A rental firm hires out camera drones, by the day, to surveyors and film crews. Its units are set up in a hurry, landed hard, packed by strangers and sent out again next morning, so damage must stay local and cheap to repair. It needs a folding eight-rotor survey drone with retracting legs and a three-axis camera gimbal, flown in dry weather only.

The firm keeps its cameras, batteries and accessories. The camera is a full-frame reflex with a 24 mm lens, 152 mm wide, with a 1/4-20 UNC tripod socket. The battery is a six-cell 22.2 V, 16 Ah pack of 195 x 76 x 70 mm and 2 kg. Accessories clip to 12 mm round rails.

The maker has a general machine, sheet-metal and moulding shop, with regular suppliers of castings, forgings, extrusions, tube, laminates, rubber, circuit boards, motors and electronics.

| Target | Value |
|---|---|
| Volume | 3,000 a year |
| Price without camera and battery | about €4,500 |
| Payload (camera and lens) | 1.2 kg |
| Take-off mass | at most 11 kg |
| Hover with payload, until the pack is empty | 0.23 h at 1,500 W |
| Full thrust of each rotor | 25 N |
| Circle over the blade tips | at most 1.6 m |
| Packed, camera fitted | at most 600 x 600 x 550 mm |
| Unfolding | 5 minutes, no tools |
| Landing on level ground | 2 g at 11 kg |
| Camera travel | pan endless, tilt -90 to +10°, roll ±20° |
| Picture, camera level or lower | no part of the aircraft in it, at any heading |
| Ground clearance of the camera, at any angle | at least 15 mm |

---

**What the brief loads**

At 11 kg the aircraft weighs 108 N. Eight rotors at 25 N give 200 N, or 1.85 times that. A 2 g landing puts 108 N on each of two legs. The pack holds 16 Ah x 22.2 V = 355 Wh.

**1. Propellers: as large as the folded arms allow**

I choose 381 mm (15 inch) propellers. Hover power falls as diameter grows: 13 inch ones would need about 15% more, some 1,730 W, and empty the pack in 12 minutes. The 1.6 m circle has room for 17 inch, but the arms would grow by about 65 mm, and the folded arms would then reach below the skids. At 15 inch the tip circle is about 1.41 m. The narrowest gap between neighbouring discs is about 12 mm.

**2. Arms that hang down when folded**

Folding in the hub's plane loses: the pivots stand only 129 mm apart and each arm is over 360 mm long, so eight arms would have to lie in several layers. Mine swing down 98° beside the payload.

The pivot lies under the tube, so thrust drives the arm against a solid stop. At the hinge, 25 N x 361 mm = 9 N m; on a lever of about 37 mm that is some 240 N between the root's horn and the bracket's lug. The snap lever on top holds only the arm's own weight. It opens by finger, which serves the five-minute limit.

**3. Laminate that the price allows**

Tubes and plates are phenolic laminate. Carbon fibre would be stiffer but costs several times as much, and a rental fleet breaks arms. The 25 x 1 mm arm tube sees 25 N x 321 mm at the root's mouth; over 435 mm³ that is 18 MPa. The price is flex: with a modulus of 8 GPa the tip rises about 6 mm at full thrust.

Two 2 mm hub plates, 40 mm apart, form a box with eight die-cast aluminium brackets. Roots and pods are moulded in glass-filled nylon.

**4. Rotors on rubber**

Each outrunner turns its propeller directly. At full power, 0.6 N m at 7,000 rpm is 440 W, against a 500 W motor and a 40 A controller. Vented bells are acceptable because the aircraft stays out of rain. Motor plate and heat sink clamp the pod's four posts between rubber dampers, so the motor touches only rubber.

Each blade pulls with 525 N at full speed. It swings on a plain 6 mm boss, so no screw thread takes that pull.

**5. Legs locked by geometry**

Landing puts 108 N x 180 mm = 19 N m on each leg pivot. A servo on that pivot would have to hold it; a standard one stalls at 2.5 N m. So the servo turns a 27 mm crank, which stands 4° past dead centre on a stop when the leg is down. The link then carries about 740 N (19 N m over 26 mm): 37 MPa across its 20 mm² eye.

Lifting a leg takes about 0.4 N m at its pivot, which is under 0.3 N m at the crank. The servo is rated at 1.2 N m, and a spring helps. The 130° stroke takes 2.2 s. Raised legs stand 8° above level, out of the picture in level hover.

Skids are 14 mm tubes. Their end bands touch first; the skid then flexes 2 mm onto inner buffers 65 mm from the leg, which shorten the lever.

**6. One soft frame for camera and battery**

Two 12 mm rails hang on eight rubber balls of 8 N/mm. With the battery aboard the frame weighs 4.8 kg and swings at 18 Hz; the rotors hover near 78 Hz, so about 6% of their shake passes. With the battery on the hub instead, the same balls would give 24 Hz and pass more. Battery behind and camera ahead also balance each other. Spacers through the hangers' feet keep the load captive if the rubber tears.

**7. One drive for three gimbal axes**

Geared servos have backlash, which shows in the picture. I use one direct-drive unit three times, which also serves the price. It gives 0.12 N m continuously and 0.35 N m at peak.

- Pan: reaching 130°/s in 0.1 s takes about 0.27 N m.
- Tilt: the same takes about 0.07 N m.
- Roll moves at only 30°/s and needs less than pan.
- Balance: 1 mm of camera offset costs 0.012 N m, so the camera slides 10 mm in its cradle.

Each spindle runs in two preloaded ball bearings. Dowels in arc slots stop roll at ±30° and tilt at -125 and +20°, each 5° outside the working range.

**8. Leads through moving joints**

Power and signal run inside each arm tube, with a bight in the hub that pays out 50 mm when the arm folds. A slip ring and hollow spindles let pan turn endlessly. The main plugs differ in size and gender, so they can't be crossed.

A crushed arm lead can start a fire, so each arm's outlet on the power board has its own 40 A fuse. A motor draws at most 500 W / 22.2 V = 23 A, and the 15C pack can give 15 x 16 = 240 A, so the fuse holds in flight and blows on a short. It is soldered in, and a workshop replaces it.

**Making it at 3,000 a year**

- Injection moulded, with draft: roots, pods, clamps, levers, blades, tees, driver cases.
- Die-cast: brackets, heat sinks, leg sockets, hangers, gimbal frame, arm shells. All but the shells are then drilled in jigs.
- Routed laminate: hub plates, motor plates, battery tray. Sawn laminate tube: arms, legs, skids, rails.
- Turned: motor bases, bell caps, shafts, drive housings and spindles.
- Laser-cut aluminium: links, cheeks, saddles, gimbal arms; the cradle is also bent.
- Bought: motor windings and magnets, bearings, servos, encoders, slip ring, avionics, fuses, isolators, fasteners.

**Assembly and service**

1. Fit power board, avionics and brackets to the lower plate.
2. Pin in the finished arms, plug them in and fit the levers.
3. Add legs, then the payload frame.
4. Close the hub with the upper plate and raise the mast.
5. Hang the gimbal and balance the camera.
6. Strap in the battery, connect it for a motor test, and unplug it before the propellers go on last.

An arm comes off by one shoulder screw and its plugs.

**Check against the brief**

- Volume: not shown. The processes suit it; capacity for 24,000 arms a year must be confirmed.
- Price: not costed; that must be done against €4,500 before release. Laminate, moulded and cast pieces and the shared gimbal drive serve it.
- Payload: met on paper. With its 1.2 kg the aircraft weighs about 90 N, against 200 N of thrust.
- The firm's equipment: met; the cradle is 156 mm wide inside for the 152 mm camera, the strap slots suit the 76 mm battery, and the rails are 12 mm.
- Repair: an arm comes off alone; what repairs cost must be worked out.
- Mass: met, about 9.2 kg by estimate, of at most 11.
- Hover: 355 Wh / 1,500 W = 0.237 h, only 3% over 0.23 h, so not shown. The 1,500 W and the pack's usable charge at 68 A are to be tested, and a landing reserve shortens the flight.
- Thrust: to be tested.
- Tip circle: met, 1.41 m of at most 1.6.
- Packed size: met, about 550 x 500 x 505 mm with the legs down and mast folded, within 600 x 600 x 550.
- Unfolding: no tools needed; the time is to be tested.
- Landing: to be tested. The leg tube sees about 52 MPa at its socket's mouth; its pin hole just inside, and the laminate's strength, must be worked out first.
- Camera travel: met; pan endless, tilt -120 to +15° (asked: -90 to +10°), roll ±25° (asked: ±20°).
- Clear picture: met in level hover, missed in fast flight. Looking toward a rear rotor, its blade tips stand about 444 mm above the lens at 690 mm, a slope of 0.64, and the rear ends of the raised skids stand at about the same slope; the frame's top edge is at 0.5. That is a margin of 6°, so tips or skids enter when the aircraft leans further than that toward them, or when the camera tilts up 10°. The flight controller's filming mode holds the lean to 4°, which leaves a little for gusts but costs speed and steadiness in wind; in strong wind the pilot must switch it off, or the aircraft drifts away. So this stays open: on longer legs the gimbal could hang lower, but the packed height leaves only about 45 mm for that, which gains 2 to 3°. The firm must be asked whether the mode is enough.
- Ground clearance: met on paper, against 15 mm. With the legs unloaded it is about 34 mm with roll level and 27 mm on the roll stop. The standing aircraft's weight flexes legs and skids by about 6 mm, which leaves 28 and 21 mm, and still 18 mm at full roll if the flex is half as much again. Legs 10 mm shorter would take away 10 x sin 64° = 9 mm and leave only 12 mm at full roll.

Weak spots, all still open:

- A landing on one skid end puts about 127 MPa on the skid, which may break it. It needs a thicker wall or shorter ends.
- The flexible arms bend at roughly 19 Hz, close to the payload frame's 18 Hz; softer balls must part the two, and flight tests must show that they don't excite each other.
- No sensor confirms that an arm is latched. A loose arm can drop with its rotor turning: each lever needs a switch that closes once it has snapped onto the arm, and no motor may start until all eight are closed. This need is missed, and the model below has no such switch. It has to stay open when the lever lies down without its arm, or with its barb not yet under the catch; its place, fixing and lead are still to be worked out.
- The rotor supply has no main fuse, since a blown one would drop the aircraft. Against a short ahead of the arm fuses, the main leads need a second insulation, which isn't in the model yet. An arm's own fuse stops only one rotor. With one rotor out, four at 25 N, the opposite one at 21 N and its two neighbours at 10 N each still lift 141 N without tipping or spinning the aircraft.

Next:

1. Before release, work out and draw the latch switches.
2. Before release, short an arm's lead on a full pack to see that its fuse clears, and fly with one arm unplugged.
3. Before release, check the picture at the filming mode's full lean toward rotors and skids, and measure its top speed.

design.py (build123d, millimetres) builds the pieces and their assembly, and ends with product, the parts list, where each made piece names the folder of its shop programs. Its other words: bodies: what moves as one, the first standing still; joins: how the copies of a body hold; joints: a tree, each at 0 in the pose drawn; stops: copies that meet at the end of a range; loops: pins that close a linkage; springs: their two ends; cables: drawn only; order: each copy with the way it comes from, and how far; show: about six seconds of the product at work; limbs: a latch, tab or flap that bends as part of its piece; yearly: how many are made in a year; spec: the ratings, loads, sizes and flows of such a product; drives: what moves each axis; tools: tool points with their payload; balances: it walks, flies, swims or balances. Part 1 of 5:

FILE: design.py
"""Folding eight-rotor camera aircraft with retracting legs and a three-axis gimbal. The nose points to -x."""

from collections import namedtuple
from math import acos, atan, atan2, cos, degrees, dist, hypot, pi, radians, sin, tan

from build123d import *


UP = (Align.CENTER, Align.CENTER, Align.MIN)
DOWN = (Align.CENTER, Align.CENTER, Align.MAX)
SIDES = (-1, 1)
PITCH = {2.5: 0.45, 3: 0.5, 4: 0.7}  # ISO 261 coarse threads
CLEAR = {2.5: 2.7, 3: 3.2, 4: 4.1}
DRAFT, BORE_DRAFT, CAST_WINDOW_DRAFT, CAST_R = 1, 0.55, 3, 0.8
EDGE = 0.3  # lead-in chamfer
WAVE_PRESS = 0.2  # a wave washer stands so far into what it presses on
Bore = namedtuple("Bore", "at along d depth kind lead_in", defaults=["drilled", False])  # kind: drilled, reamed, tapped (through), blind (tapped)


def polar(r, angle, centre=(0, 0)):
    return (centre[0] + r * cos(radians(angle)), centre[1] + r * sin(radians(angle)))


def heading(a, b):
    return degrees(atan2(b[1] - a[1], b[0] - a[0]))


def slope(length, angle=DRAFT):
    return length * tan(radians(angle))


def mouth(floor, end, d):
    """Drafted bore for a bonded tube, from its chamfered mouth to its floor, as (along, radius)."""
    r = d / 2 + BOND
    wide = r + slope(end - floor, BORE_DRAFT)
    return [(end, 0), (end, wide + EDGE), (end - 2 * EDGE, wide), (floor, r)]


# Hub. Heights count from the top of the lower plate.
ARMS = 8
ARM_ANGLES = [360 / ARMS * (k + 0.5) for k in range(ARMS)]
FRONT_ARMS = (3, 4)
PLATE_T, HUB_GAP, CORNER_R = 2, 40, 2
PIVOT_R, PIVOT_Z = 169, 9
LOBE_HALF, WAIST = 24, (148, 38)
NOTCH_HALF, NOTCH_R = 11.5, 145  # the upper plate lifts off past the levers
SLOT_R, SLOT_L, SLOT_W = 115, 40, 16  # cable and lightening slots
WINDOW_R, WINDOW_L, WINDOW_W = 72, 44, 26  # finger windows between the power plugs
SLACK, SLACK_END = (106, 18, 35), 143  # bight of the arm cables: radius, half length and depth, and where it ends

# Arm bracket and lock lever. x counts from the fold pin, and in the lever from its own pin.
PORTAL_X, PORTAL_T, BRACKET_HALF = -17, 6, 18
STOP_X = PORTAL_X + PORTAL_T / 2
PORTAL_WINDOW_H, PORTAL_WINDOW_Z = 26, 18
CHEEK_IN, FORK_IN, EYE_R, CHEEK_STEP = 15, 11.1, 5.5, 0.8
BRACKET_SCREW_Y, BRACKET_HOLE_D = 15, 3.1  # close holes in both plates point the bracket
FOLD_PIN = (5, 35, 4, 8)  # shoulder screw: diameter, length, thread and its length
CHEEK_OUT = FOLD_PIN[1] / 2 + slope(-STOP_X - FOLD_PIN[0])
LOCK_Z, LOCK_PIN_D, LOCK_PIN_L, LUG_W = 51, 2.5, 16, 10
LEVER_BACK, LEVER_FRONT, LEVER_TAB, LEVER_W = -6, 20, 26.5, 16
TAB_X, TAB_Z, TAB_T, TAB_W = 21.4, -0.5, 1.5, 14  # the thumb tab steps up, so that a fingertip gets under it
LEVER_LOW, LEVER_HIGH, LEVER_WALL, LEVER_PLAY, LEVER_EYE_D = -5, 8, 2.2, 0.3, 2.7
LEVER_SIDE_PLAY, LEVER_LEAD_IN = 0.2, 0.8
TONGUE_T, TONGUE_SLOT, TONGUE_ROOT = 1, 2.2, 6.5  # the lever's front wall is a spring; 10 to 15 N under the tab bends it off its catch
BARB, BARB_H, CATCH_DEPTH, CATCH_PLAY, CATCH_T, CATCH_H = 0.8, 1.4, 0.4, 0.2, 4, 2.5
BRACKET_HOLES = [
    *[Bore((PORTAL_X, s * BRACKET_SCREW_Y, z), (0, 0, way), 3, 7, "blind") for s in SIDES for z, way in ((0, 1), (HUB_GAP, -1))],
    Bore((0, -FOLD_PIN[1] / 2, PIVOT_Z), (0, 1, 0), FOLD_PIN[0], FOLD_PIN[1] + 3, "reamed", True),
    Bore((PORTAL_X, -LUG_W / 2, LOCK_Z), (0, 1, 0), LOCK_PIN_D - 0.02, LUG_W + 2, "reamed", True),
]

# Arm. x runs along the tube from the fold pin.
DIHEDRAL, LEAN, FOLD = 8, 3, 98
TUBE_D, TUBE_WALL, TUBE_Z, BOND = 25, 1, 20, 0.05
MOTOR_X, TUBE_START = 361, -4
ROOT_BACK, ROOT_END, ROOT_R, ROOT_CABLE_R = -7, 40, 14.5, 9.5
KNUCKLE_R, KNUCKLE_HALF, GUSSET_ANGLE, GUSSET_END, GUSSET_TOP, WEB_T = 5, 11, 15, 38, 12, 2.5
GUSSET_POCKET = [(4.6, -1.4), (35, 6.7), (35, 9.5), (-2.6, 9.5), (-2.6, 4.2), (4.6, 4.2)]
HORN_T, HORN_LOW, HORN_TOP, BUTTRESS_L, BUTTRESS_TOP = 4.5, 39.2, 53.2, 14, 45.3  # the horn bears above the lever's pin, so the arm's weight draws the lever shut
ROOT_SCREW_X, ROOT_PAD_Y, ROOT_PAD_R = 23, 15.2, 4
ROOT_RIBS, ROOT_RIB_W = 4, 1.2  # parallel ribs in the drafted bore centre the tube while it is bonded
GUSSET_HANGING = GUSSET_ANGLE + DIHEDRAL + 90 - FOLD
HUB_R = PIVOT_R - KNUCKLE_R / cos(radians(GUSSET_HANGING)) + slope(PIVOT_Z, GUSSET_HANGING)  # the rim stops the hanging arm

# Motor pod. The origin is where the motor's axis meets the tube's.
POD_R, POD_H = 29, 7
POD_WALL, POD_BLEND_R, POD_ROOM_BLEND_R = 3.5, 3, 6  # the ring carries the rotor; it blends into posts and socket outside and inside, without a notch
POD_CORE_D, POD_CORES = 2.6, [(-26.6, s * 13) for s in SIDES]
POST_R, POST_D = 28, 8.4
POSTS = [polar(POST_R, 45 + 90 * i) for i in range(4)]
SOCKET_END, SOCKET_HALF, SOCKET_SIDE, SOCKET_FLAT, POD_CABLE_R = -58, 16.8, 7, 7.5, 6.5
CLAMP_START, CLAMP_GAP, CLAMP_SEAT_W, CLAMP_SEAT_Z = -30, 0.4, 4.6, 6.5
CLAMP_SCREW_XS, CLAMP_SCREW_Y = (-53, -35), 14.6
CLAMP_SCREWS = [(x, s * CLAMP_SCREW_Y) for x in CLAMP_SCREW_XS for s in SIDES]
TUBE_L = MOTOR_X + CLAMP_START - TUBE_START
PEG_X, PEG_D, PEG_L = -44, 4, 2  # the pod's peg enters a hole in the tube, which sets the motor's lean
GLUE_ROOM, SEAT_LAND = 0.1, 4  # the tube is clamped on a land at each end of the seat and bonded between them
DAMPER_D, DAMPER_T, DAMPER_SQUEEZE, DAMPER_STEM_D, DAMPER_STEM_L = 7, 1.5, 0.4, 5.2, 3  # one over and one under each post, so the motor touches only rubber
SLEEVE_D, SLEEVE_BORE = 3.5, 2.6  # the motor plate's screws tighten on sleeves, which set the dampers' squeeze
MOTOR_PLATE_Z, MOTOR_PLATE_FLAT, EAR_D = POD_H + DAMPER_T, -24, 7.5
SINK_TOP, SINK_T, SINK_LOW, SINK_ROOM_R, PILLAR_D = -5.3, 1.5, -9, 25.2, 7.2
SLEEVE_L = POD_H + 2 * DAMPER_T
FIN_R, FIN_L, FIN_T, FIN_H, FIN_STEP = 26, 5, 1.5, 4.2, 6.5
FIN_ANGLES = [90 * q + FIN_STEP * i for q in (-1, 0, 1) for i in range(-5, 6)]
SINK_PINS = [(x, y) for x in (-3, 2, 7) for y in range(-15, 16, 6)]
ESC_R, ESC_T, ESC_NOTCH_R = 26, 1.2, 4.1
ESC_SUPPLY_X, ESC_PHASE_X, ESC_PHASE_PITCH, ESC_SIGNAL_AT, ESC_CAPACITOR_X, ESC_CAPACITOR_Y = -11.5, 16.5, 6.5, (-20, 1.4), -16.8, 9.8
SINK_WINDOWS = [(-16, 16, 18, 3.5), (ESC_PHASE_X, 8, 19, 3.5), (ESC_CAPACITOR_X, 11.5, 31, 5.7)]  # x, length, width, radius: for supply, phase leads and capacitors
PAD_X, PAD_SIZE = 3, (15, 20, 1.5)  # thermal pad, squeezed onto the transistors
COVER_H, COVER_FLOOR, COVER_EAR_T = 4.5, 1.3, 3  # leaves 2 under the board for its solder joints
LAMP_AT, LAMP_D = (12, -17), 5

# Motor. z counts from its foot.
MOTOR_Z = MOTOR_PLATE_Z + PLATE_T
FOOT_D, FOOT_T, TOWER_D, TOWER_H, SHOULDER_D, TOWER_BORE = 40, 4, 13, 24, 15, 7.5
MOTOR_SCREWS = [polar(r, 45 + 90 * i) for i, r in enumerate((9.5, 12.5, 9.5, 12.5))]  # the standard 19 and 25 mm motor foot
VENT_R, VENT_D = 14.5, 7
B684, B688, B6800 = (4, 9, 4, 5.6), (8, 16, 5, 10.6), (10, 19, 5, 12.9)  # bore, outside, width, inner ring's outside
SEAT_684, SEAT_688, SEAT_6800 = (bearing[1] / 2 - 0.005 for bearing in (B684, B688, B6800))  # radii of their seats, N7
JOURNAL_684, JOURNAL_688, JOURNAL_6800 = (bearing[0] / 2 - 0.004 for bearing in (B684, B688, B6800))  # radii of their journals, g5: the inner rings slide
STATOR_D, STATOR_H, STATOR_Z, SLOTS, POLES, AIR_GAP, COIL_END = 41, 14, 8.5, 24, 22, 0.25, 2.5
BELL_D, RING_BORE, RING_Z, RING_H = 46, 44, 5, 20
RING_SEAM = (2.6, 0.7, 0.25)  # groove over the bell's lower band: height, width, depth
CAP_SPIGOT, CAP_ROOM, CAP_RIM, CAP_H, CAP_FLAT_R = 2.4, 1.5, 5, 6.5, 10
SPOKES, SPOKE_W, CAP_VENT = 6, 3, (11, 20)
SHAFT_D, SHAFT_LOW, SHAFT_TOP, COLLAR_D = 4, -2, 36, 5.5
SHAFT_SPRING = (6, 4.1, 0.5)  # wave washer under the shaft's collar, which preloads both bearings with 10 N
COLLAR_Z = TOWER_H + SHAFT_SPRING[2]
CLIP_4, CLIP_8 = (3.2, 7, 0.6), (7, 14, 0.9)  # DIN 6799: groove, outside, thickness
CAP_Z = RING_Z + RING_H
MOTOR_H = CAP_Z + CAP_H

# Propeller, 15 x 5.2 inch.
PROP_D, PROP_PITCH, BLADE_X = 381, 132, 22
YOKE_R, YOKE_END_R, YOKE_T, YOKE_BOSS, TOP_PLATE_T = 10, 6, 3, (12, 18), 1.5
HUB_SCREW_Y, BLADE_ROOT_R, BLADE_ROOT_T, BLADE_LAND, SHANK_LAND = 6, 6.5, 4, 0.5, 1.8  # the mould fills no thinner trailing edge
BLADE_PIVOT_D, BLADE_EYE_D = 6, 6.2  # each blade swings on a plain boss of the hub, and pulls on it with 525 N at full speed
WASHER_D, WASHER_T, BLADE_SPRING = 12, 0.5, (11, 6.2, 0.6)  # plastic washers, and the wave washer that sets their friction
BLADE_GAP = BLADE_ROOT_T + 2 * WASHER_T + BLADE_SPRING[2]
BLADE_FOLD = 120
# Distance from the pivot, chord, thickness, camber, share of the full pitch angle.
BLADE_ROWS = [(2, 11, 3.6, 0, 0), (9, 11, 3.6, 0, 0), (17, 14, 3.4, 0.1, 0.3), (27, 24, 3, 0.5, 0.75), (40, 33, 2.8, 0.9, 1), (55, 35, 2.6, 1, 1), (75, 33, 2.3, 1, 1),
              (100, 28, 2, 0.8, 1), (125, 23, 1.7, 0.6, 1), (146, 18, 1.5, 0.5, 1), (160, 13.5, 1.3, 0.35, 1), (PROP_D / 2 - BLADE_X, 8, 1.2, 0.1, 1)]
AEROFOIL = [(0.04, 0.54, 0.19), (0.16, 0.91, 0.64), (0.36, 0.98, 0.99), (0.64, 0.8, 0.84), (0.9, 0.33, 0.3), (1, 0, 0)]  # shares of chord from the nose, thickness and camber
ROTOR_HEADINGS = [0, 30, 30, 45, 10, 35, 30, 90]

# Retracting leg, in (outboard, up) from the hub's centre; x places the layers. Landing at 2 g with 11 kg puts 740 N on the link.
LEG_PIVOT, LEG_L, LEG_UP, LEG_DOWN = (80, -36), 410, 8, -64
LEG_D, SKID_D, SKID_WALL, SKID_L, BUFFER_X = 22, 14, 1.5, 450, 65
SOCKET_R, SOCKET_FLOOR, SOCKET_MOUTH, SOCKET_BOSS_R = 13, 8, 44, 5.5
HORN_ARM, HORN_ANGLE, LINK_T, LINK_W = 40, -21, 4, 10
SERVO_AT, CRANK_L, CRANK_T, CRANK_R, CRANK_SCREW_L, OVER_CENTRE = (120, -32), 27, 4.8, 7.5, 16, 4
HORN_PIN, LINK_PIN = FOLD_PIN, (5, 16, 4, 8)  # their shoulders run right through long bosses of socket and crank, and the nuts only retain them
HORN_SPACER, CRANK_BOSS_D, CRANK_BOSS_H = (8, 5.2, 4), 9.5, LINK_PIN[1] - LINK_T - 0.3
CROSS_PIN_D, SOCKET_PIN_X, TEE_PIN_X = 3, 22, 28  # spring pins clock the bonded leg and skid
BUSH, STOP_PIN, SERVO_SPACER = (12, 14, 8), (4, 12), 10  # the bush takes the landing load off the servo's shaft
STANDOFF_D, STANDOFF_L, CHEEK_T = 8, 26.6, 3
CHEEK_X, SOCKET_BOSS_HALF = STANDOFF_L / 2 + CHEEK_T, STANDOFF_L / 2 - 0.2
BAR_W, BAR_H, BAR_ENDS, BEARER_W, BEARER_LOW = 14, 14, (64, 138), 22, -43
BAR_X, BEARER_X, BAR_Z = -CHEEK_X - BAR_W / 2, CHEEK_X + BEARER_W / 2, -PLATE_T - BAR_H / 2
WEB_BACK = BEARER_X + BUSH[2] / 2
TIE_BOLTS, BAR_SCREWS = (72, 96), (84, 126)
PILLAR_STUD, PILLAR_SOCKET = 6, 8  # pillars pass the legs' moment into both hub plates
SERVO_SIZE, SERVO_OFFSET, SERVO_FLANGE, SERVO_NECK, SERVO_HOLES = (40, 20, 37), 10, (54, 18, 2.5), 9, (48, 10)  # standard servo
SPLINE_D, SPLINE_ROOT_D, SPLINE_TEETH, SPLINE_L, SPLINE_SHOULDER = 5.9, 5.4, 25, 4.4, 0.4
SERVO_X = WEB_BACK + SERVO_SPACER - SERVO_NECK
LINK_X, HORN_NUT_X = SOCKET_BOSS_HALF + 0.6, -SOCKET_BOSS_HALF - HORN_SPACER[2]
CRANK_X = LINK_X + LINK_T + 0.2
CRANK_H = SERVO_X - SPLINE_SHOULDER - CRANK_X
TEE_HALF, TEE_R, TEE_FLOOR, TEE_MOUTH = 16, 9.2, 14, 42
COLLAR_W, COLLAR_WALL, COLLAR_EAR, COLLAR_EAR_HALF, COLLAR_AT = 8, 2.5, 17, 4, 97
SPRING_D, SPRING_WIRE, SPRING_COILS, SPRING_FREE = 7, 0.8, 58, 58.5
END_DAMPER_L, END_DAMPER_D, END_BAND_D, END_BAND_W, END_WALL = 30, 21, 26, 11, 3
BUFFER_D, BUFFER_L, RUBBER_GRIP = 22, 15, 0.4
GEAR_BOARD, GEAR_BOARD_X, GEAR_PLUG_X, GEAR_INLET_X = (44, 26, 1.6), 68, 14, -16
HORN_UP, HORN_DOWN = (polar(HORN_ARM, a + HORN_ANGLE, LEG_PIVOT) for a in (LEG_UP, LEG_DOWN))
LINK_L = dist(SERVO_AT, HORN_DOWN) - CRANK_L
CRANK_UP = heading(SERVO_AT, HORN_UP) + degrees(acos((CRANK_L**2 + dist(SERVO_AT, HORN_UP) ** 2 - LINK_L**2) / (2 * CRANK_L * dist(SERVO_AT, HORN_UP))))
CRANK_DOWN = heading(SERVO_AT, HORN_DOWN) - OVER_CENTRE  # past dead centre, the aircraft's weight holds the crank on its stop
CRANK_TRAVEL = CRANK_UP - CRANK_DOWN
CRANK_PIN = polar(CRANK_L, CRANK_UP, SERVO_AT)
CRANK_FLANK = CRANK_DOWN - degrees(acos((CRANK_R - LINK_W / 2) / CRANK_L))
STOP_AT = polar(CRANK_L / 2, CRANK_FLANK + 90, polar(CRANK_R + STOP_PIN[0] / 2, CRANK_FLANK, SERVO_AT))
SPRING_END = polar(COLLAR_EAR, LEG_UP + 90, polar(COLLAR_AT - COLLAR_W / 2 - 0.35, LEG_UP, LEG_PIVOT))
SPRING_ANGLE = heading((TIE_BOLTS[1], BAR_Z), SPRING_END)
SPRING_START = polar(STANDOFF_D / 2, SPRING_ANGLE, (TIE_BOLTS[1], BAR_Z))
SPRING_L = dist(SPRING_START, SPRING_END)

# Payload frame: two rails hang from four saddles, which stand on eight damper balls on the hangers' feet. 4.8 kg on 64 N/mm swing at 18 Hz; the rotors hover at 78 Hz.
RAIL_D, RAIL_WALL, RAIL_L, RAIL_Y, RAIL_Z = 12, 1.5, 334, 91.5, -102  # standard 12 mm rails; their spacing clears the hanging arms and the lowered legs
RAIL_CLAMP_R, RAIL_CLAMP_W, RAIL_LUG, RAIL_LUG_END, RAIL_LUG_T, RAIL_SLIT = 8.5, 10, 15, 19.5, 3.5, 1.2
LUG_Y, LUG_TOP = RAIL_Y - RAIL_LUG, RAIL_Z + RAIL_CLAMP_R
LUG_LOW = LUG_TOP - 2 * RAIL_LUG_T - RAIL_SLIT
ISOLATOR_D, ISOLATOR_H, ISOLATOR_WALL, ISOLATOR_NECK_D, ISOLATOR_LIP, ISOLATOR_STEPS = 15, 8, 1.5, 7, (10, 1.5), (20, 44)
SADDLE_X, SADDLE_W, SADDLE_T = sum(ISOLATOR_STEPS) / 2, 14, 3
SADDLE_SPACER_D, SADDLE_SPACER_L, SADDLE_WAY_D = 6, 18, 9  # the spacer passes through the foot, so the load stays captive if the rubber tears
HANGER_X, HANGER_W, HANGER_T, HANGER_SCREWS, FOOT_END = 80, 11, 10, (0, 18), 51
SADDLE_Z = 2 * RAIL_Z - LUG_LOW + SADDLE_SPACER_L
FOOT_TOP, FOOT_LOW = SADDLE_Z - ISOLATOR_H, SADDLE_Z - ISOLATOR_H - SADDLE_T
TIE_D, TIE_Z, TIE_L = 7, -101, 2 * LUG_Y - HANGER_T
HANGER_OUTLINE = [(-HANGER_W / 2, -PLATE_T), (-HANGER_W / 2, TIE_Z - 5), (HANGER_W / 2, TIE_Z - 5), (12, FOOT_LOW + 1), (HANGER_W / 2, FOOT_TOP + 2),
                  (HANGER_W / 2, -19), (23, -15), (23, -PLATE_T)]
HANGER_POCKETS = [(0, -56, 6, 80, WEB_T), (8.7, -8.5, 23.4, 9, 6)]  # x, z, width, height, web
HANGER_HOLES = [
    *[Bore((x, 0, -PLATE_T), (0, 0, -1), 3, 7, "blind") for x in HANGER_SCREWS],
    *[Bore((x, 0, FOOT_LOW), (0, 0, 1), ISOLATOR_NECK_D, 2 * SADDLE_T) for x in ISOLATOR_STEPS],
    Bore((SADDLE_X, 0, FOOT_LOW), (0, 0, 1), SADDLE_WAY_D, 2 * SADDLE_T + 1),
    Bore((0, -HANGER_T / 2, TIE_Z), (0, 1, 0), CLEAR[3], HANGER_T + 2),
]
ISOLATOR_XS, SADDLE_XS = ([s * (HANGER_X + x) for s in SIDES for x in steps] for steps in (ISOLATOR_STEPS, [SADDLE_X]))
TRAY_CLAMP_XS, GIMBAL_CLAMP_XS = (20, 151), (-140, -26)
TRAY_ENDS, TRAY_HALF, TRAY_EAR_W = (8, 192), 48, 18
PATCH, PATCH_X = (50, 25), 100  # hook and loop in a window of the mat: it holds the battery lengthwise with 100 N, whatever the strap's tension
TRAY_SLOTS = [(x, y) for x in (45, PATCH_X, 155) for y in (-22, 0, 22) if (x, y) != (PATCH_X, 0)]
BATTERY, BATTERY_X, BATTERY_R, BATTERY_NOSE_R = (195, 76, 70), 86, 6, 20
MAT, MAT_R, MAT_WINDOW = (150, 60, 2), 5, (80, 30)  # anti-slip mat under the battery
TRAY_TOP = LUG_TOP + PLATE_T
BATTERY_Z = TRAY_TOP + MAT[2]
STRAP_X, STRAP_W, STRAP_T = 110, 25, 1.2
SENDER, SENDER_AT = (48, 16, 23), (52, -107)  # video transmitter
ANTENNA_Z, ANTENNA_DROOP, ANTENNA_D, STALK_L, STALK_R, STALK_TIP, COAX_D = -104, 52, 34, 24, 22, 16, 3.6
TAPE_T, TAPE_W = 1, 18

# Power and avionics.
POWER_R, POWER_T, POWER_Z, POWER_HOLES = 62, 2, 4, [polar(33, 45 + 90 * i) for i in range(4)]
BATTERY_PADS, BATTERY_LEAD_HOLE, XT60_PITCH, XT60_PIN_HOLE = [(14, s * 9) for s in SIDES], 5, 7.2, 2.7
XT60, XT60_R, XT60_DEPTH, XT60_GRIP = (16, 15.5, 8), 52, 7, 9  # length, width and height of the XT60 socket
FUSE, FUSE_R = (10, 3.1, 3.1), 37  # one inside each arm's socket
PORT_R, SIGNAL_PORT_Y, PORT_ANGLES = 57, 13, {"controller": 184, "regulator": -87, "gear": -42, "gimbal": -132}  # plugs at the board's rim
POWER_COVER_R, POWER_COVER_H, POWER_COVER_T = 41, 22, 1.8
MAIN_PLUG_X, MAIN_PLUG_L, MAIN_NOSE_L, MAIN_PLUGS = 182, 28, 12, [(-9, 4), (9, 17)]  # minus and plus: y, z
MINUS_CONTACT, PLUS_CONTACT = 6, 7  # XT150 and anti-spark AS150, of opposite genders: a lead fits only its own mate, and every contact is shrouded
BALANCE_AT = (198, -10, -110)
CONTROLLER, CONTROLLER_AT = (39, 54, 14), (-112, 0)
INERTIAL, INERTIAL_AT = (31, 41, 24), (0, 112)
REGULATOR, REGULATOR_AT = (27, 39, 11), (0, -112)
RECEIVER, RECEIVER_R, RECEIVER_ANGLE = (21, 37, 12), 140, 135
GIMBAL_OUTLET_AT = (-53, -80)
DISPLAY, DISPLAY_Z = (38, 30, 12), -44
MAST_X, MAST_D, MAST_TOP = -13, 4, 238
MAST_FOOT_D, MAST_FOOT_T, MAST_PIN_Z, MAST_EAR_T, MAST_EAR_R = 38, 3, 9, 3, 6
MAST_SCREWS = [polar(15, 45 + 90 * i) for i in range(4)]
STEM_T, STEM_R, STEM_NECK, STEM_FLOOR, STEM_TOP = 5, 4, 7, 10, 32
SEAT_D, SEAT_T, SEAT_BOSS_D, SEAT_H = 24, 2, 7, 11
PUCK_D, PUCK_H = 66, 10
MAST_LEAD_D, MAST_TIES, CABLE_TIE_W, COUPLER_D, COUPLER_ENDS = 3, (92, 146, 214), 2.5, 6, (162, 192)
MAST_HINGE_Z = HUB_GAP + PLATE_T + MAST_PIN_Z
MAST_L = MAST_TOP - MAST_HINGE_Z - STEM_FLOOR

# Gimbal drive, the same on all three axes. z counts from its back face.
NECK_D, NECK_L, CAN_D, CAN_END, CAN_BORE, CAN_FLOOR, CAN_STEP_D, CAN_STEP = 26, 11, 40, 30, 38, 12.5, 36.5, 14.5
LID_T, LID_SPIGOT, LID_HUB_D, LID_LIP_T, LID_LIP_D, NECK_LIP_D = 1.5, 3.5, 23, 1, 16, 13
LID_PIN = (1.5, 4)  # spring pin that clocks the end shield
FLANGE_D, FLANGE_T, DRIVE_L, PILOT_D, PILOT_L = 28, 5, 37, 10, 1.5
SPINDLE_BORE, SPINDLE_END, ROTOR_SEAT_D, SPINDLE_SPRING = 5, -2.4, 9, (12.8, 10.2, 0.5)  # a wave washer under the flange preloads both bearings
TORQUE_STATOR_H, TORQUE_ROTOR_D, DRIVE_HOLE_D = 10, 24, 14.5  # at 0.045 N m per root watt, 0.12 N m take 7 W and 0.35 N m take 60 W
ENCODER_Z, ENCODER_ROOM_D, ENCODER_D, ENCODER_T, ENCODER_GAP = 8.5, 22, 20, 1, 0.5  # inductive, so the motor's field doesn't disturb it
LEAD_HOLE_R, LEAD_HOLE_D = 16, 2.5
END_STOP_PIN, END_STOP_R, END_STOP_SLOT_W, END_STOP_DEPTH, OVERRUN = (3, 14), 16, 4, 4, 5  # a dowel in an arc slot stops roll and tilt outside their working range
ROLL_STOPS, TILT_STOPS = (-25 - OVERRUN, 25 + OVERRUN), (-120 - OVERRUN, 15 + OVERRUN)
DRIVE_SCREW_R = 10.5
DRIVE_SCREWS = [polar(DRIVE_SCREW_R, 45 + 90 * i) for i in range(4)]
CASE, CASE_WALL, CASE_SPLIT, CASE_OFFSET, CASE_SCREW_Y, CASE_NOTCH = (36, 40, 15), 1.5, 4, 31, 14.5, (32, 5.5)
DRIVER_BOARD, PLUG_Y, SENSOR_PLUG_Y = (32, 36, 1.2), 7.6, -3.5
SLIP_RING_FLANGE_T, SLIP_RING_H, SLIP_RING_BOSS = 1.5, 17, (5.4, 3)  # it stands on two bosses, over the pan drive's screws
SLIP_RING_SCREWS = [(s * DRIVE_SCREW_R, 0) for s in SIDES]

# Gimbal links.
PAN_X, TILT_POSE = -90, 10
TILT_X, ROLL_Z = -121, -292  # both axes pass through the centre of what they carry
FRAME_TOP = LUG_LOW - STANDOFF_L
FRAME_H, FRAME_FLOOR, FRAME_WALL, FRAME_BAR_W, FRAME_BEAM_W = 9, 3, 2.4, 13, 48
FRAME_Z = FRAME_TOP - FRAME_H
ANGLE_X, ANGLE_Y, ANGLE_LEGS, ANGLE_T, ANGLE_SCREWS = -11, 38, (15, 35), 5, [(10, s * 8) for s in SIDES]  # bracket of the pan driver
PLUG_WINDOW, PLUG_WINDOW_X = (7.4, 34, 2), -16.4  # over the pan driver's plugs
FRAME_PILOT, FRAME_SIDE_HOLES = (2, 1.5), (-22, 14)  # wall and height of the lip that centres the pan drive; where leads are laced to the side bars
GIMBAL_UNIT, GIMBAL_UNIT_Y = (40, 36, 22), -36
PAN_Z = FRAME_Z - DRIVE_L
PAN_HUB_ENDS, PAN_HUB_H, PAN_HUB_HALF, PAN_COVER_T, CHANNEL_W, CHANNEL_H = (-26, 21), 19, 12, 1.5, 8, 15
PAN_HUB_SCREWS, PAN_HUB_EYE, PAN_HUB_DIMPLE = [(x, z) for x in (3.5, 13.5) for z in (-4.5, -11.5)], (-19, -6), (-8, -11.5)
SHELL_OUTLINE = [(-1, -0.5), (-1, -19), (18, -19), (45, -68), (48.5, -92.5), (106, -92.5), (106, -69), (91, -69), (91, -63), (76, -52), (45, -24), (27, -0.5)]
SHELL_ROOM = [(-5, 3), (-5, -27), (25, -27), (47, -67), (51, -97), (110, -97), (110, -71), (89, -71), (89, -64), (74.5, -54), (43, -25.5), (26, -3), (21.7, -3), (21.7, 3)]
SHELL_T, RIB_W, RIB_H = 2, 2.4, 1.2
SHELL_RIBS = [((42, -25), (35, -43)), ((58, -40), (55, -78)), ((75, -55), (74, -78)), ((89, -69), (89, -79))]
ROLL_BACK_X = 42  # the roll drive stands so far back that it balances the camera about the pan axis
BOOM_H, BOOM_L, BOOM_UP = 12, 79, 31  # bar from the shells to the roll mount: height, length, and its middle over the roll axis
BOOM_SCREWS, BOOM_END_Y, BOOM_TRIM = (35, 71), 6, 6  # slots in the shells trim the pan balance
MOUNT_T, MOUNT_HALF = 6, 18
ROLL_X = ROLL_BACK_X - DRIVE_L
CAMERA_W, CAMERA_Y, CAMERA_LOW, TRIPOD_X, LENS_Y = 152, -12, -54, 12, -5  # the camera stands off the roll axis and balances the tilt drive
CRADLE_FLOOR, CAMERA_SCREW_X, CAMERA_SLOT = -46.5, 9.5, (10, 6.6)  # the camera is slid along the slot until it balances
CRADLE_T, CRADLE_HALF, CRADLE_W, CRADLE_EAR_R, CRADLE_BEND_R = 3, 81, 50, 21.5, 3
BEAM_T, BEAM_H, BEAM_FLOOR, BEAM_WALL, BEAM_END, BEAM_SCREW_Z = 10, 26, 5.5, 2.5, 11, 8
BEAM_ENDS = (CAMERA_Y - CRADLE_HALF - 2, CAMERA_Y + CRADLE_HALF + DRIVE_L)
YOKE_L = ROLL_X - TILT_X
YOKE_CABLE_X, YOKE_GROMMET_D, IDLER_R, IDLER_SEAT, IDLER_PIN, IDLER_SLOTS = 66, 10, 11, 4.3, (4, 8, 3, 3), (26, 85)
CONVERTER, CONVERTER_AT, CONVERTER_TAPE_Z = (32, 42, 10), (-68, 19), 3
SENSOR, SENSOR_Y = (22, 22, 6), 14
HUB_Z = polar(SENSOR[0] / 2 - 1, TILT_POSE, polar(SENSOR[2] + TAPE_T - CRADLE_FLOOR + CRADLE_T, 90 + TILT_POSE))[1] - ROLL_Z


def drill(holes):
    """Cuts holes into the part that is being built. Threads stand at their major diameter."""
    for hole in holes:
        with Locations(Plane(hole.at, z_dir=hole.along)):
            Cylinder(hole.d / 2, hole.depth, align=UP, mode=Mode.SUBTRACT)
            if hole.kind == "blind":
                Cylinder((hole.d - PITCH[hole.d]) / 2, hole.depth + 3 * PITCH[hole.d], align=UP, mode=Mode.SUBTRACT)
            if hole.lead_in:
                Cone(hole.d / 2 + EDGE, hole.d / 2 - EDGE, 2 * EDGE, align=UP, mode=Mode.SUBTRACT)


def outline(points, plane=Plane.XY, radius=0):
    """A closed outline on a plane, with its corners rounded."""
    with BuildSketch(plane) as sketch:
        Polygon(*points, align=None)
        if radius:
            fillet(sketch.vertices(), radius)
    return sketch.sketch


def lever_outline(r0, r1, length):
    """Two circles on the x axis, joined by their tangents."""
    angle = degrees(acos((r0 - r1) / length))
    with BuildSketch() as sketch:
        with BuildLine():
            big = ThreePointArc(polar(r0, angle), (-r0, 0), polar(r0, -angle))
            small = ThreePointArc(polar(r1, -angle, (length, 0)), (length + r1, 0), polar(r1, angle, (length, 0)))
            Line(big @ 1, small @ 0)
            Line(small @ 1, big @ 0)
        make_face()
    return sketch.sketch


def stop_slot(start, end):
    """The arc slot in which an end stop's dowel runs from one angle to another."""
    spare = degrees((END_STOP_SLOT_W - END_STOP_PIN[0]) / 2 / END_STOP_R)
    with BuildSketch() as sketch:
        with BuildLine(mode=Mode.PRIVATE):
            arc = CenterArc((0, 0), END_STOP_R, start + spare, end - start - 2 * spare)
        SlotArc(arc, END_STOP_SLOT_W)
    return sketch.sketch


def make_tube(d, bore, length):
    with BuildPart() as part:
        with BuildSketch():
            Circle(d / 2)
            Circle(bore / 2, mode=Mode.SUBTRACT)
        extrude(amount=length)
    return part.part


# ---------------------------------------------------------------- Hub


def hub_outline(notched):
    half = [WAIST, (HUB_R, LOBE_HALF), *([(HUB_R, NOTCH_HALF), (NOTCH_R, NOTCH_HALF)] if notched else [])]
    lobe = [(x, -y) for x, y in half] + half[::-1]
    with BuildSketch() as sketch:
        add(outline([polar(y, a + 90, polar(x, a)) for a in ARM_ANGLES for x, y in lobe], radius=CORNER_R))
        with PolarLocations(SLOT_R, ARMS, ARM_ANGLES[0]):
            SlotOverall(SLOT_L, SLOT_W, mode=Mode.SUBTRACT)
        with PolarLocations(PIVOT_R + PORTAL_X, ARMS, ARM_ANGLES[0]), GridLocations(0, 2 * BRACKET_SCREW_Y, 1, 2):
            Circle(BRACKET_HOLE_D / 2, mode=Mode.SUBTRACT)
    return sketch.sketch


HANGER_FIXINGS = [(a * (HANGER_X + x), b * LUG_Y) for a in SIDES for b in SIDES for x in HANGER_SCREWS]
RETRACT_FIXINGS = [(x, side * y) for side in SIDES for x in (BAR_X, BEARER_X) for y in BAR_SCREWS]


def make_lower_plate():
    with BuildPart() as part:
        extrude(hub_outline(notched=False), PLATE_T)
        with Locations(*HANGER_FIXINGS, *RETRACT_FIXINGS, *POWER_HOLES):
            Hole(CLEAR[3] / 2)
    return part.part


def make_upper_plate():
    with BuildPart() as part:
        with BuildSketch():
            add(hub_outline(notched=True))
            with PolarLocations(WINDOW_R, ARMS):
                RectangleRounded(WINDOW_L, WINDOW_W, 8, mode=Mode.SUBTRACT)
            with Locations((MAST_X, 0)), Locations(*MAST_SCREWS):
                Circle(CLEAR[2.5] / 2, mode=Mode.SUBTRACT)
            with Locations(*RETRACT_FIXINGS):
                Circle(CLEAR[3] / 2, mode=Mode.SUBTRACT)
        extrude(amount=PLATE_T)
    return part.part


def make_arm_bracket(drilled=True):
    reach = EYE_R + 1
    lean = slope(reach - STOP_X)
    with BuildPart() as part:
        with BuildSketch(Plane.XZ):  # cheeks with the eye of the fold pin
            Polygon((STOP_X, 0), (0, 0.5), (0, HUB_GAP - 0.5), (STOP_X, HUB_GAP), align=None)
            with Locations((0, PIVOT_Z)):
                Circle(EYE_R)
        extrude(amount=BRACKET_HALF, both=True)
        extrude(outline([(STOP_X, -CHEEK_OUT), (reach, lean - CHEEK_OUT), (reach, CHEEK_OUT - lean), (STOP_X, CHEEK_OUT)]), HUB_GAP, mode=Mode.INTERSECT)
        extrude(outline([(STOP_X, -FORK_IN), (reach, -FORK_IN - lean), (reach, FORK_IN + lean), (STOP_X, FORK_IN)]), HUB_GAP, mode=Mode.SUBTRACT)
        with BuildSketch(Plane.YZ.offset(reach)), Locations((0, PIVOT_Z + EYE_R + 0.1)):  # room for the root's socket
            Rectangle(2 * (CHEEK_IN + lean), HUB_GAP, align=(Align.CENTER, Align.MIN))
        extrude(amount=STOP_X - reach, taper=DRAFT, mode=Mode.SUBTRACT)
        for s in SIDES:  # the cheeks are thinner above their diagonal
            face = Plane((STOP_X, s * (BRACKET_HALF - CHEEK_STEP), 0), x_dir=(*polar(1, -s * DRAFT), 0), z_dir=(*polar(1, -90 - s * DRAFT), 0))
            extrude(outline([(0, HUB_GAP - 2), (1 - STOP_X, PIVOT_Z + EYE_R + 2), (1 - STOP_X, HUB_GAP + 1), (0, HUB_GAP + 1)], face), -2 * s, mode=Mode.SUBTRACT)
        with BuildSketch(Plane.YZ.offset(PORTAL_X)):  # portal between the plates
            Rectangle(2 * BRACKET_HALF, HUB_GAP, align=(Align.CENTER, Align.MIN))
        extrude(amount=PORTAL_T / 2, both=True)
        for s in SIDES:  # its window narrows from both faces to the parting
            with BuildSketch(Plane.YZ.offset(PORTAL_X + s * PORTAL_T / 2)), Locations((0, PORTAL_WINDOW_Z)):
                RectangleRounded(2 * FORK_IN - 0.2, PORTAL_WINDOW_H, 3)
            extrude(amount=-s * PORTAL_T / 2, taper=CAST_WINDOW_DRAFT, mode=Mode.SUBTRACT)
        with BuildSketch(Plane.XZ), Locations((PORTAL_X, (HUB_GAP + LOCK_Z) / 2)):  # lug: the lever's pivot and the arm's stop
            SlotCenterToCenter(LOCK_Z - HUB_GAP, PORTAL_T, rotation=90)
        extrude(amount=LUG_W / 2, both=True)
        if drilled:
            drill(BRACKET_HOLES)
    return part.part


HOOK_X = STOP_X + HORN_T + LEVER_PLAY - PORTAL_X
LEVER_ROOF = LEVER_HIGH - LEVER_WALL
LEVER_HEEL = (LEVER_BACK + slope(LEVER_ROOF - LEVER_LOW), LEVER_ROOF)  # meets the lug when the lever is wide open
LEVER_OPEN = 360 - degrees(acos(-PORTAL_T / 2 / hypot(*LEVER_HEEL))) - heading((0, 0), LEVER_HEEL)
TONGUE_X, BARB_Z = LEVER_FRONT - TONGUE_T, LEVER_LOW + BARB_H
TONGUE_BEND = degrees(atan(BARB / (TONGUE_ROOT - BARB_Z)))
CATCH_TIP = (PORTAL_X + TONGUE_X - BARB + CATCH_DEPTH, LOCK_Z + BARB_Z + CATCH_PLAY - PIVOT_Z)
CATCH_OUTLINE = [(0, 0), (0, 0.4), (-1, CATCH_H), (-CATCH_T, CATCH_H), (-CATCH_T, -5), (-BARB, -5), (-BARB, 0)]


def tongue_slot():
    """Section, at the lever's side, of the slot that frees its tongue and leaves the barb."""
    back = TONGUE_X - TONGUE_SLOT
    with BuildSketch(Plane.XZ.offset(-LEVER_W / 2)) as sketch:
        Polygon((back, LEVER_LOW - 1), (TONGUE_X + BARB, LEVER_LOW - 1), (TONGUE_X - BARB, BARB_Z - 0.4), (TONGUE_X - BARB, BARB_Z), (TONGUE_X, BARB_Z),
                (TONGUE_X - slope(TONGUE_ROOT - LEVER_LOW), TONGUE_ROOT), (back, TONGUE_ROOT), align=None)
        fillet(sketch.vertices().group_by(Axis.Y)[-1], 0.6)
    return sketch.sketch


def finger_room():
    with BuildPart(mode=Mode.PRIVATE) as room:
        with BuildSketch(Plane.XY.offset(LEVER_LOW)), Locations((TAB_X + TAB_T, 0)):
            Rectangle(LEVER_TAB - TAB_X, LEVER_W, align=(Align.MIN, Align.CENTER))
        extrude(amount=TAB_Z - LEVER_LOW, taper=3)
    return room.part


def make_lock_lever():
    base, left = Plane.XY.offset(LEVER_LOW), (Align.MIN, Align.CENTER)
    inside = LUG_W + 2 * (LEVER_SIDE_PLAY + slope(LEVER_ROOF - LEVER_LOW))
    with BuildPart() as part:
        with BuildSketch(base), Locations((LEVER_BACK, 0)):
            Rectangle(LEVER_FRONT - LEVER_BACK, LEVER_W, align=left)
        extrude(amount=LEVER_HIGH - LEVER_LOW, taper=DRAFT)
        fillet(part.edges().group_by(Axis.Z)[-1].sort_by(Axis.X)[1:], 1.2)
        with BuildSketch(base), Locations((LEVER_FRONT - TONGUE_T / 2, 0)):  # thumb tab and its foot
            Rectangle(2 * TAB_T, TAB_W, align=left)
        extrude(amount=TAB_T, taper=DRAFT)
        with BuildSketch(base) as tab, Locations((TAB_X, 0)):
            Rectangle(LEVER_TAB - TAB_X, TAB_W, align=left)
            fillet(tab.vertices().group_by(Axis.X)[-1], 3)
        extrude(amount=TAB_Z + TAB_T - LEVER_LOW, taper=DRAFT)
        add(finger_room(), mode=Mode.SUBTRACT)
        for grow, depth, angle in ((0, LEVER_ROOF - LEVER_LOW, DRAFT), (slope(LEVER_LEAD_IN, 25), 2 * LEVER_LEAD_IN, 25)):
            with BuildSketch(base), Locations((LEVER_BACK - 2, 0)):  # room for lug and horn, with its lead-in; its end wall is the hook
                Rectangle(HOOK_X - LEVER_BACK + 2 + grow, inside + 2 * grow, align=left)
            extrude(amount=depth, taper=angle, mode=Mode.SUBTRACT)
        with BuildSketch(base), Locations((HOOK_X + LEVER_WALL, 0)):  # room for the catch
            Rectangle(TONGUE_X - TONGUE_SLOT / 2 - HOOK_X - LEVER_WALL, inside, align=left)
        extrude(amount=LEVER_ROOF - LEVER_LOW, taper=DRAFT, mode=Mode.SUBTRACT)
        slot = extrude(tongue_slot(), LEVER_W / 2, taper=BORE_DRAFT, mode=Mode.SUBTRACT)
        mirror(slot, Plane.XZ, mode=Mode.SUBTRACT)
        with BuildSketch(Plane((HOOK_X - 1, 0, LEVER_ROOF), z_dir=(0, 0, -1))):  # rib that comes down on the horn
            Rectangle(4, 2)
        extrude(amount=LEVER_ROOF + LOCK_Z - HORN_TOP, taper=DRAFT)
        Cylinder(LEVER_EYE_D / 2, LEVER_W + 2, rotation=(90, 0, 0), mode=Mode.SUBTRACT)
    return part.part


def make_power_board():
    with BuildPart() as part:
        Cylinder(POWER_R, POWER_T, align=UP)
        with Locations(*POWER_HOLES):
            Hole(CLEAR[3] / 2)
        with Locations(*BATTERY_PADS):
            Hole(BATTERY_LEAD_HOLE / 2)
        with PolarLocations(XT60_R - XT60[0] / 2, ARMS, ARM_ANGLES[0]), GridLocations(0, XT60_PITCH, 1, 2):
            Hole(XT60_PIN_HOLE / 2)
    return part.part


def make_power_cover():
    """Its posts stand on the board, at z = 0."""
    roof, rim = POWER_COVER_H - POWER_COVER_T, POWER_COVER_H - 4
    with BuildPart() as part:
        revolve(outline([(0, roof), (POWER_COVER_R - 2.2, roof), (POWER_COVER_R - POWER_COVER_T, rim), (POWER_COVER_R, rim), (POWER_COVER_R - 0.2, POWER_COVER_H - 1),
                         (POWER_COVER_R - 1.2, POWER_COVER_H), (0, POWER_COVER_H)], Plane.XZ))
        with Locations(*POWER_HOLES):
            Cone(3, 3 + slope(roof), roof, align=UP)
            Cone(1.15, 1.15 - slope(roof / 2, BORE_DRAFT), roof / 2, align=UP, mode=Mode.SUBTRACT)
        with Locations((0, 0, POWER_COVER_H)), Locations(*POWER_HOLES):  # the posts are cored from above too
            Cone(1.7, 1.7 + slope(roof / 2), roof / 2, align=DOWN, mode=Mode.SUBTRACT)
    return part.part


def make_mast_foot():
    half = STEM_T / 2 + MAST_EAR_T
    rise = MAST_PIN_Z + MAST_EAR_R - MAST_FOOT_T
    with BuildPart() as part:
        with BuildSketch(Plane.XY.offset(MAST_FOOT_T)):
            Rectangle(2 * MAST_EAR_R + 0.4, 2 * half)
        extrude(amount=rise, taper=BORE_DRAFT)
        fillet(part.edges().group_by(Axis.Z)[-1].sort_by(Axis.X)[0], MAST_EAR_R)
        with BuildSketch(Plane((STEM_R + slope(rise, BORE_DRAFT) / 2, 0, MAST_FOOT_T + rise), x_dir=(-1, 0, 0), z_dir=(0, 0, -1))):  # slot; its back wall stops the raised mast
            Rectangle(3 * MAST_EAR_R, STEM_T + 2 * slope(rise - 2, BORE_DRAFT), align=(Align.MIN, Align.CENTER))
        extrude(amount=rise, taper=BORE_DRAFT, mode=Mode.SUBTRACT)
        Cone(MAST_FOOT_D / 2, MAST_FOOT_D / 2 - 0.3, MAST_FOOT_T, align=UP)
        with Locations(*MAST_SCREWS):
            Hole(CLEAR[2.5] / 2)
        drill([Bore((0, -half, MAST_PIN_Z), (0, 1, 0), CLEAR[3], 2 * half)])
    return part.part


STEM_BORE = [(r, z) for z, r in [*mouth(STEM_FLOOR, STEM_TOP, MAST_D), (STEM_FLOOR, 0)]]


def make_mast_stem():
    with BuildPart() as part:
        with BuildSketch(Plane.XZ):
            Circle(STEM_R)
            Rectangle(2 * STEM_R, STEM_NECK, align=(Align.CENTER, Align.MIN))
            Circle(CLEAR[3] / 2, mode=Mode.SUBTRACT)
        extrude(amount=STEM_T / 2, both=True)
        with Locations((0, 0, STEM_NECK)):
            Cone(MAST_PIN_Z - MAST_FOOT_T, STEM_R, STEM_TOP - STEM_NECK, align=UP)
        revolve(outline(STEM_BORE, Plane.XZ), mode=Mode.SUBTRACT)
    return part.part


def make_mast():
    with BuildPart() as part:
        Cylinder(MAST_D / 2, MAST_L, align=UP)
    return part.part


SEAT_OUTSIDE = [(SEAT_BOSS_D / 2 - 0.5, 0), (SEAT_BOSS_D / 2, 0.5), (SEAT_BOSS_D / 2, SEAT_H - SEAT_T), (SEAT_D / 2, SEAT_H - SEAT_T), (SEAT_D / 2, SEAT_H)]


def make_puck_seat():
    with BuildPart() as part:
        revolve(outline([(0, 0), *SEAT_OUTSIDE, (0, SEAT_H)], Plane.XZ))
        Hole(MAST_D / 2 + BOND)
    return part.part


# ---------------------------------------------------------------- Arm

TUBE_AXIS = Axis((0, 0, TUBE_Z), (1, 0, 0))
TUBE_PLANE = Plane((0, 0, TUBE_Z))
ROOT_BORE = [(ROOT_BACK, 0), *mouth(TUBE_START, ROOT_END, TUBE_D), (TUBE_START, ROOT_CABLE_R + 0.1), (ROOT_BACK, ROOT_CABLE_R)]
ROOT_RIB = [(TUBE_START, TUBE_D / 2), (ROOT_END - 3, TUBE_D / 2), (ROOT_END - 0.5, TUBE_D / 2 + 1), (TUBE_START, TUBE_D / 2 + 1)]
ROOT_HOLES = [Bore((0, -KNUCKLE_HALF, 0), (0, 1, 0), FOLD_PIN[0], 2 * KNUCKLE_HALF + 3, "reamed", True)]

def make_arm_root(drilled=True):
    def gusset(x):
        return (x, slope(x, GUSSET_ANGLE) - KNUCKLE_R / cos(radians(GUSSET_ANGLE)))

    upright = Plane((0, 0, 0), x_dir=(cos(radians(DIHEDRAL)), 0, -sin(radians(DIHEDRAL))), z_dir=(0, -1, 0))
    with BuildPart() as part:
        with BuildSketch(Plane.XZ) as knuckle:
            Polygon(gusset(-KNUCKLE_R), gusset(GUSSET_END), (GUSSET_END, GUSSET_TOP + 2), (-KNUCKLE_R, GUSSET_TOP + 2), align=None)
            fillet(knuckle.vertices().sort_by(Axis.Y)[0], KNUCKLE_R)
        extrude(amount=KNUCKLE_HALF, taper=DRAFT)
        pocket = Plane((0, -KNUCKLE_HALF, 0), x_dir=(1, 0, 0), z_dir=(0, 1, 0))
        extrude(outline([(x, -z) for x, z in GUSSET_POCKET], pocket, 1), KNUCKLE_HALF - WEB_T / 2, taper=DRAFT, mode=Mode.SUBTRACT)
        with BuildSketch(upright), Locations((STOP_X, HORN_LOW - PIVOT_Z)):  # horn: its back takes the thrust, its front the lever's hook
            RectangleRounded(HORN_T, HORN_TOP - HORN_LOW, 0.8, align=(Align.MIN, Align.MIN))
            RectangleRounded(BUTTRESS_L, BUTTRESS_TOP - HORN_LOW, 0.8, align=(Align.MIN, Align.MIN))
        extrude(amount=LUG_W / 2, taper=BORE_DRAFT)
        with BuildSketch(upright), Locations(CATCH_TIP):  # catch: the lever's barb snaps under its lip
            Polygon(*CATCH_OUTLINE, align=None)
        extrude(amount=LUG_W / 2, taper=BORE_DRAFT)
        with BuildSketch(Plane.XZ), Locations((ROOT_SCREW_X, TUBE_Z)):  # seat of the cross screw
            Circle(ROOT_PAD_R)
        extrude(amount=ROOT_PAD_Y, taper=DRAFT)
        with Locations(Plane.XZ):  # the pin's hole is cored, then reamed
            Cone(2, 2 + slope(KNUCKLE_HALF), KNUCKLE_HALF, align=UP, mode=Mode.SUBTRACT)
        mirror(about=Plane.XZ)
        revolve(outline([(ROOT_BACK, 0), (ROOT_END, 0), (ROOT_END, ROOT_R + 0.5), (ROOT_BACK + 0.6, ROOT_R), (ROOT_BACK, ROOT_CABLE_R)], TUBE_PLANE), TUBE_AXIS)
        revolve(outline(ROOT_BORE, TUBE_PLANE), TUBE_AXIS, mode=Mode.SUBTRACT)
        for i in range(ROOT_RIBS):
            extrude(outline(ROOT_RIB, Plane(TUBE_PLANE.location * Rot(X=360 / ROOT_RIBS * (i + 0.5)))), ROOT_RIB_W / 2, both=True)
        drill([Bore((ROOT_SCREW_X, -ROOT_PAD_Y, TUBE_Z), (0, 1, 0), CLEAR[3], 2 * ROOT_PAD_Y)])
        if drilled:
            drill(ROOT_HOLES)
    return part.part


def tube_holes(lean):
    """For the root's cross screw and the pod's peg."""
    return [*[Bore((0, s * TUBE_D / 2, ROOT_SCREW_X - TUBE_START), (0, -s, 0), CLEAR[3], 4) for s in SIDES],
            Bore((*polar(-TUBE_D / 2, lean), MOTOR_X + PEG_X - TUBE_START), (*polar(1, lean), 0), PEG_D, 4)]


def make_arm_tube(lean=-LEAN):
    with BuildPart() as part:
        add(make_tube(TUBE_D, TUBE_D - 2 * TUBE_WALL, TUBE_L))
        drill(tube_holes(lean))
    return part.part


def make_ccw_arm_tube():
    return make_arm_tube(LEAN)


def socket_block(length):
    """One half of the pod's eight-sided socket, with its end drafted."""
    half = [(SOCKET_HALF, 0), (SOCKET_HALF - slope(SOCKET_SIDE), SOCKET_SIDE), (SOCKET_FLAT, ROOT_R)]
    with BuildPart(mode=Mode.PRIVATE) as block:
        extrude(outline(half + [(-y, z) for y, z in half[::-1]], Plane.YZ.offset(SOCKET_END)), length)
        split(bisect_by=Plane((SOCKET_END, 0, 0), z_dir=(1, 0, -slope(1))))
    return block.part


def pod_room():
    """The drafted room inside the pod's ring, from its underside."""
    with BuildPart(mode=Mode.PRIVATE) as room:
        with BuildSketch() as floor:
            Circle(POD_R - POD_WALL)
            with PolarLocations(POST_R, 4, 45):
                Circle(POST_D / 2 + slope(POD_H), mode=Mode.SUBTRACT)
            fillet([v for v in floor.vertices() if abs(v.Y) > 1], POD_ROOM_BLEND_R)
        extrude(amount=POD_R)
        draft(room.faces().filter_by(GeomType.CYLINDER), Plane.XY, -DRAFT)
    return room.part


def make_motor_pod():
    inside = POD_R - POD_WALL
    with BuildPart() as part:
        add(socket_block(-SOCKET_END))
        split(bisect_by=Plane((MOTOR_PLATE_FLAT - 0.7, 0, POD_H), z_dir=(-1, 0, -slope(1, 10))))  # clear of the motor plate
        with BuildSketch() as ring:
            Circle(POD_R)
            Polygon((CLAMP_START, SOCKET_HALF - EDGE), (CLAMP_START, EDGE - SOCKET_HALF), POSTS[2], POSTS[1], align=None)  # webs from the socket to the nearer posts
            with PolarLocations(POST_R, 4, 45):
                Circle(POST_D / 2 + slope(POD_H))
            fillet([v for v in ring.vertices() if v.X > -POD_R and abs(v.Y) > 1], POD_BLEND_R)
        extrude(amount=POD_H, taper=DRAFT)
        add(pod_room(), mode=Mode.SUBTRACT)
        with Locations(*POD_CORES):  # the corners between socket and ring are cored from below
            Cone(POD_CORE_D / 2, POD_CORE_D / 2 - slope(POD_H), POD_H, align=UP, mode=Mode.SUBTRACT)
        with Locations(*CLAMP_SCREWS):
            Cone(1.7 / 2, 1.7 / 2 + slope(ROOT_R, BORE_DRAFT), ROOT_R, align=UP, mode=Mode.SUBTRACT)
        with Locations(*POSTS):
            Cone(DAMPER_STEM_D / 2, DAMPER_STEM_D / 2 + slope(POD_H, BORE_DRAFT), POD_H, align=UP, mode=Mode.SUBTRACT)
        with BuildPart(mode=Mode.SUBTRACT):  # the tube's seat, with a drafted end
            with BuildSketch(Plane.YZ):
                Circle(TUBE_D / 2)
            extrude(amount=SOCKET_END - 2)
            split(bisect_by=Plane((CLAMP_START, 0, TUBE_D / 2), z_dir=(-1, 0, -slope(1))))
        drill([Bore((2 - inside, 0, 0), (-1, 0, 0), 2 * POD_CABLE_R, 10),
               Bore((SOCKET_END + SEAT_LAND, 0, 0), (1, 0, 0), TUBE_D + 2 * GLUE_ROOM, CLAMP_START - SOCKET_END - 2 * SEAT_LAND)])
        with Locations((PEG_X, 0, TUBE_D / 2 - PEG_L)):
            Cone(PEG_D / 2 - 0.5, (PEG_D - BOND) / 2, 1, align=UP)
        with Locations((PEG_X, 0, TUBE_D / 2 - PEG_L + 1)):
            Cylinder((PEG_D - BOND) / 2, PEG_L, align=UP)
    return part.part


def make_pod_clamp():
    """Lies open side down, like the pod; z = 0 is the tube's axis."""
    with BuildPart() as part:
        add(socket_block(CLAMP_START - SOCKET_END))
        split(bisect_by=Plane((CLAMP_START, 0, 0), z_dir=(-1, 0, -slope(1))))
        with BuildSketch(Plane.XY.offset(CLAMP_SEAT_Z)), Locations(*[(x, s * SOCKET_HALF) for x in CLAMP_SCREW_XS for s in SIDES]):  # recesses for the screws' heads
            SlotCenterToCenter(2 * (SOCKET_HALF - CLAMP_SCREW_Y), CLAMP_SEAT_W, rotation=90)
        extrude(amount=ROOT_R, taper=-DRAFT, mode=Mode.SUBTRACT)
        with Locations(*CLAMP_SCREWS):
            Hole(2.4 / 2)
        split(bisect_by=Plane.XY.offset(CLAMP_GAP))
        drill([Bore((0, 0, 0), (-1, 0, 0), TUBE_D, 2 - SOCKET_END)])
    return part.part


def make_motor_damper():
    with BuildPart() as part:
        Cylinder(DAMPER_D / 2, DAMPER_T + DAMPER_SQUEEZE, align=UP)
        Cylinder(DAMPER_STEM_D / 2, DAMPER_STEM_L, align=DOWN)
        Hole(SLEEVE_D / 2)
    return part.part


def pod_outline(ear_d):
    """The pod's circle with an ear at each post."""
    with BuildSketch() as sketch:
        Circle(POD_R)
        with PolarLocations(POST_R, 4, 45):
            Circle(ear_d / 2)
        fillet([v for v in sketch.vertices() if abs(hypot(v.X, v.Y) - POD_R) < 0.01 and abs(v.Y) > 1], CORNER_R)
    return sketch.sketch


def make_motor_plate():
    with BuildPart() as part:
        with BuildSketch():
            add(pod_outline(EAR_D))
            with Locations((MOTOR_PLATE_FLAT, 0)):
                Rectangle(POD_R, 2 * POD_R, align=(Align.MAX, Align.CENTER), mode=Mode.SUBTRACT)
        extrude(amount=PLATE_T)
        Hole(8 / 2)
        with PolarLocations(VENT_R, 4):
            Hole(VENT_D / 2)
        with Locations(*MOTOR_SCREWS):
            Hole(CLEAR[3] / 2)
        with Locations(*POSTS):
            Hole(CLEAR[2.5] / 2)
    return part.part


SINK_HOLES = [Bore((*p, 0), (0, 0, -1), 2.5, 1 - SINK_LOW, "tapped") for p in POSTS]


def make_heat_sink(drilled=True):
    under = SINK_TOP - SINK_T
    with BuildPart() as part:
        revolve(outline([(0, under), (SINK_ROOM_R - 0.2, under), (SINK_ROOM_R, SINK_LOW), (POD_R - 0.3, SINK_LOW), (POD_R - 0.2, under), (POD_R - 0.25, SINK_TOP),
                         (0, SINK_TOP)], Plane.XZ))
        with BuildSketch(Plane.XY.offset(SINK_TOP)):
            with Locations(*[Rot(Z=a) * Pos(FIN_R, 0) for a in FIN_ANGLES]):
                Rectangle(FIN_L, FIN_T)
        extrude(amount=FIN_H, taper=2)
        with Locations((0, 0, SINK_TOP)), Locations(*SINK_PINS):
            Cone(1.2, 0.9, 2 * FIN_H, align=UP)
        with Locations((0, 0, under)), Locations(*POSTS):
            Cone(PILLAR_D / 2, PILLAR_D / 2 - 0.15, -DAMPER_T - under, align=UP)
            Cone(PILLAR_D / 2 - 0.1, PILLAR_D / 2, under - SINK_LOW, align=DOWN)
        with BuildSketch(Plane.XY.offset(under)):
            for x, *size in SINK_WINDOWS:
                with Locations((x, 0)):
                    RectangleRounded(*size)
        extrude(amount=SINK_T, taper=-CAST_WINDOW_DRAFT, mode=Mode.SUBTRACT)
        if drilled:
            drill(SINK_HOLES)
    return part.part


def make_speed_controller():
    with BuildPart() as part:
        Cylinder(ESC_R, ESC_T, align=UP)
        with Locations(*POSTS):
            Hole(ESC_NOTCH_R)
    return part.part
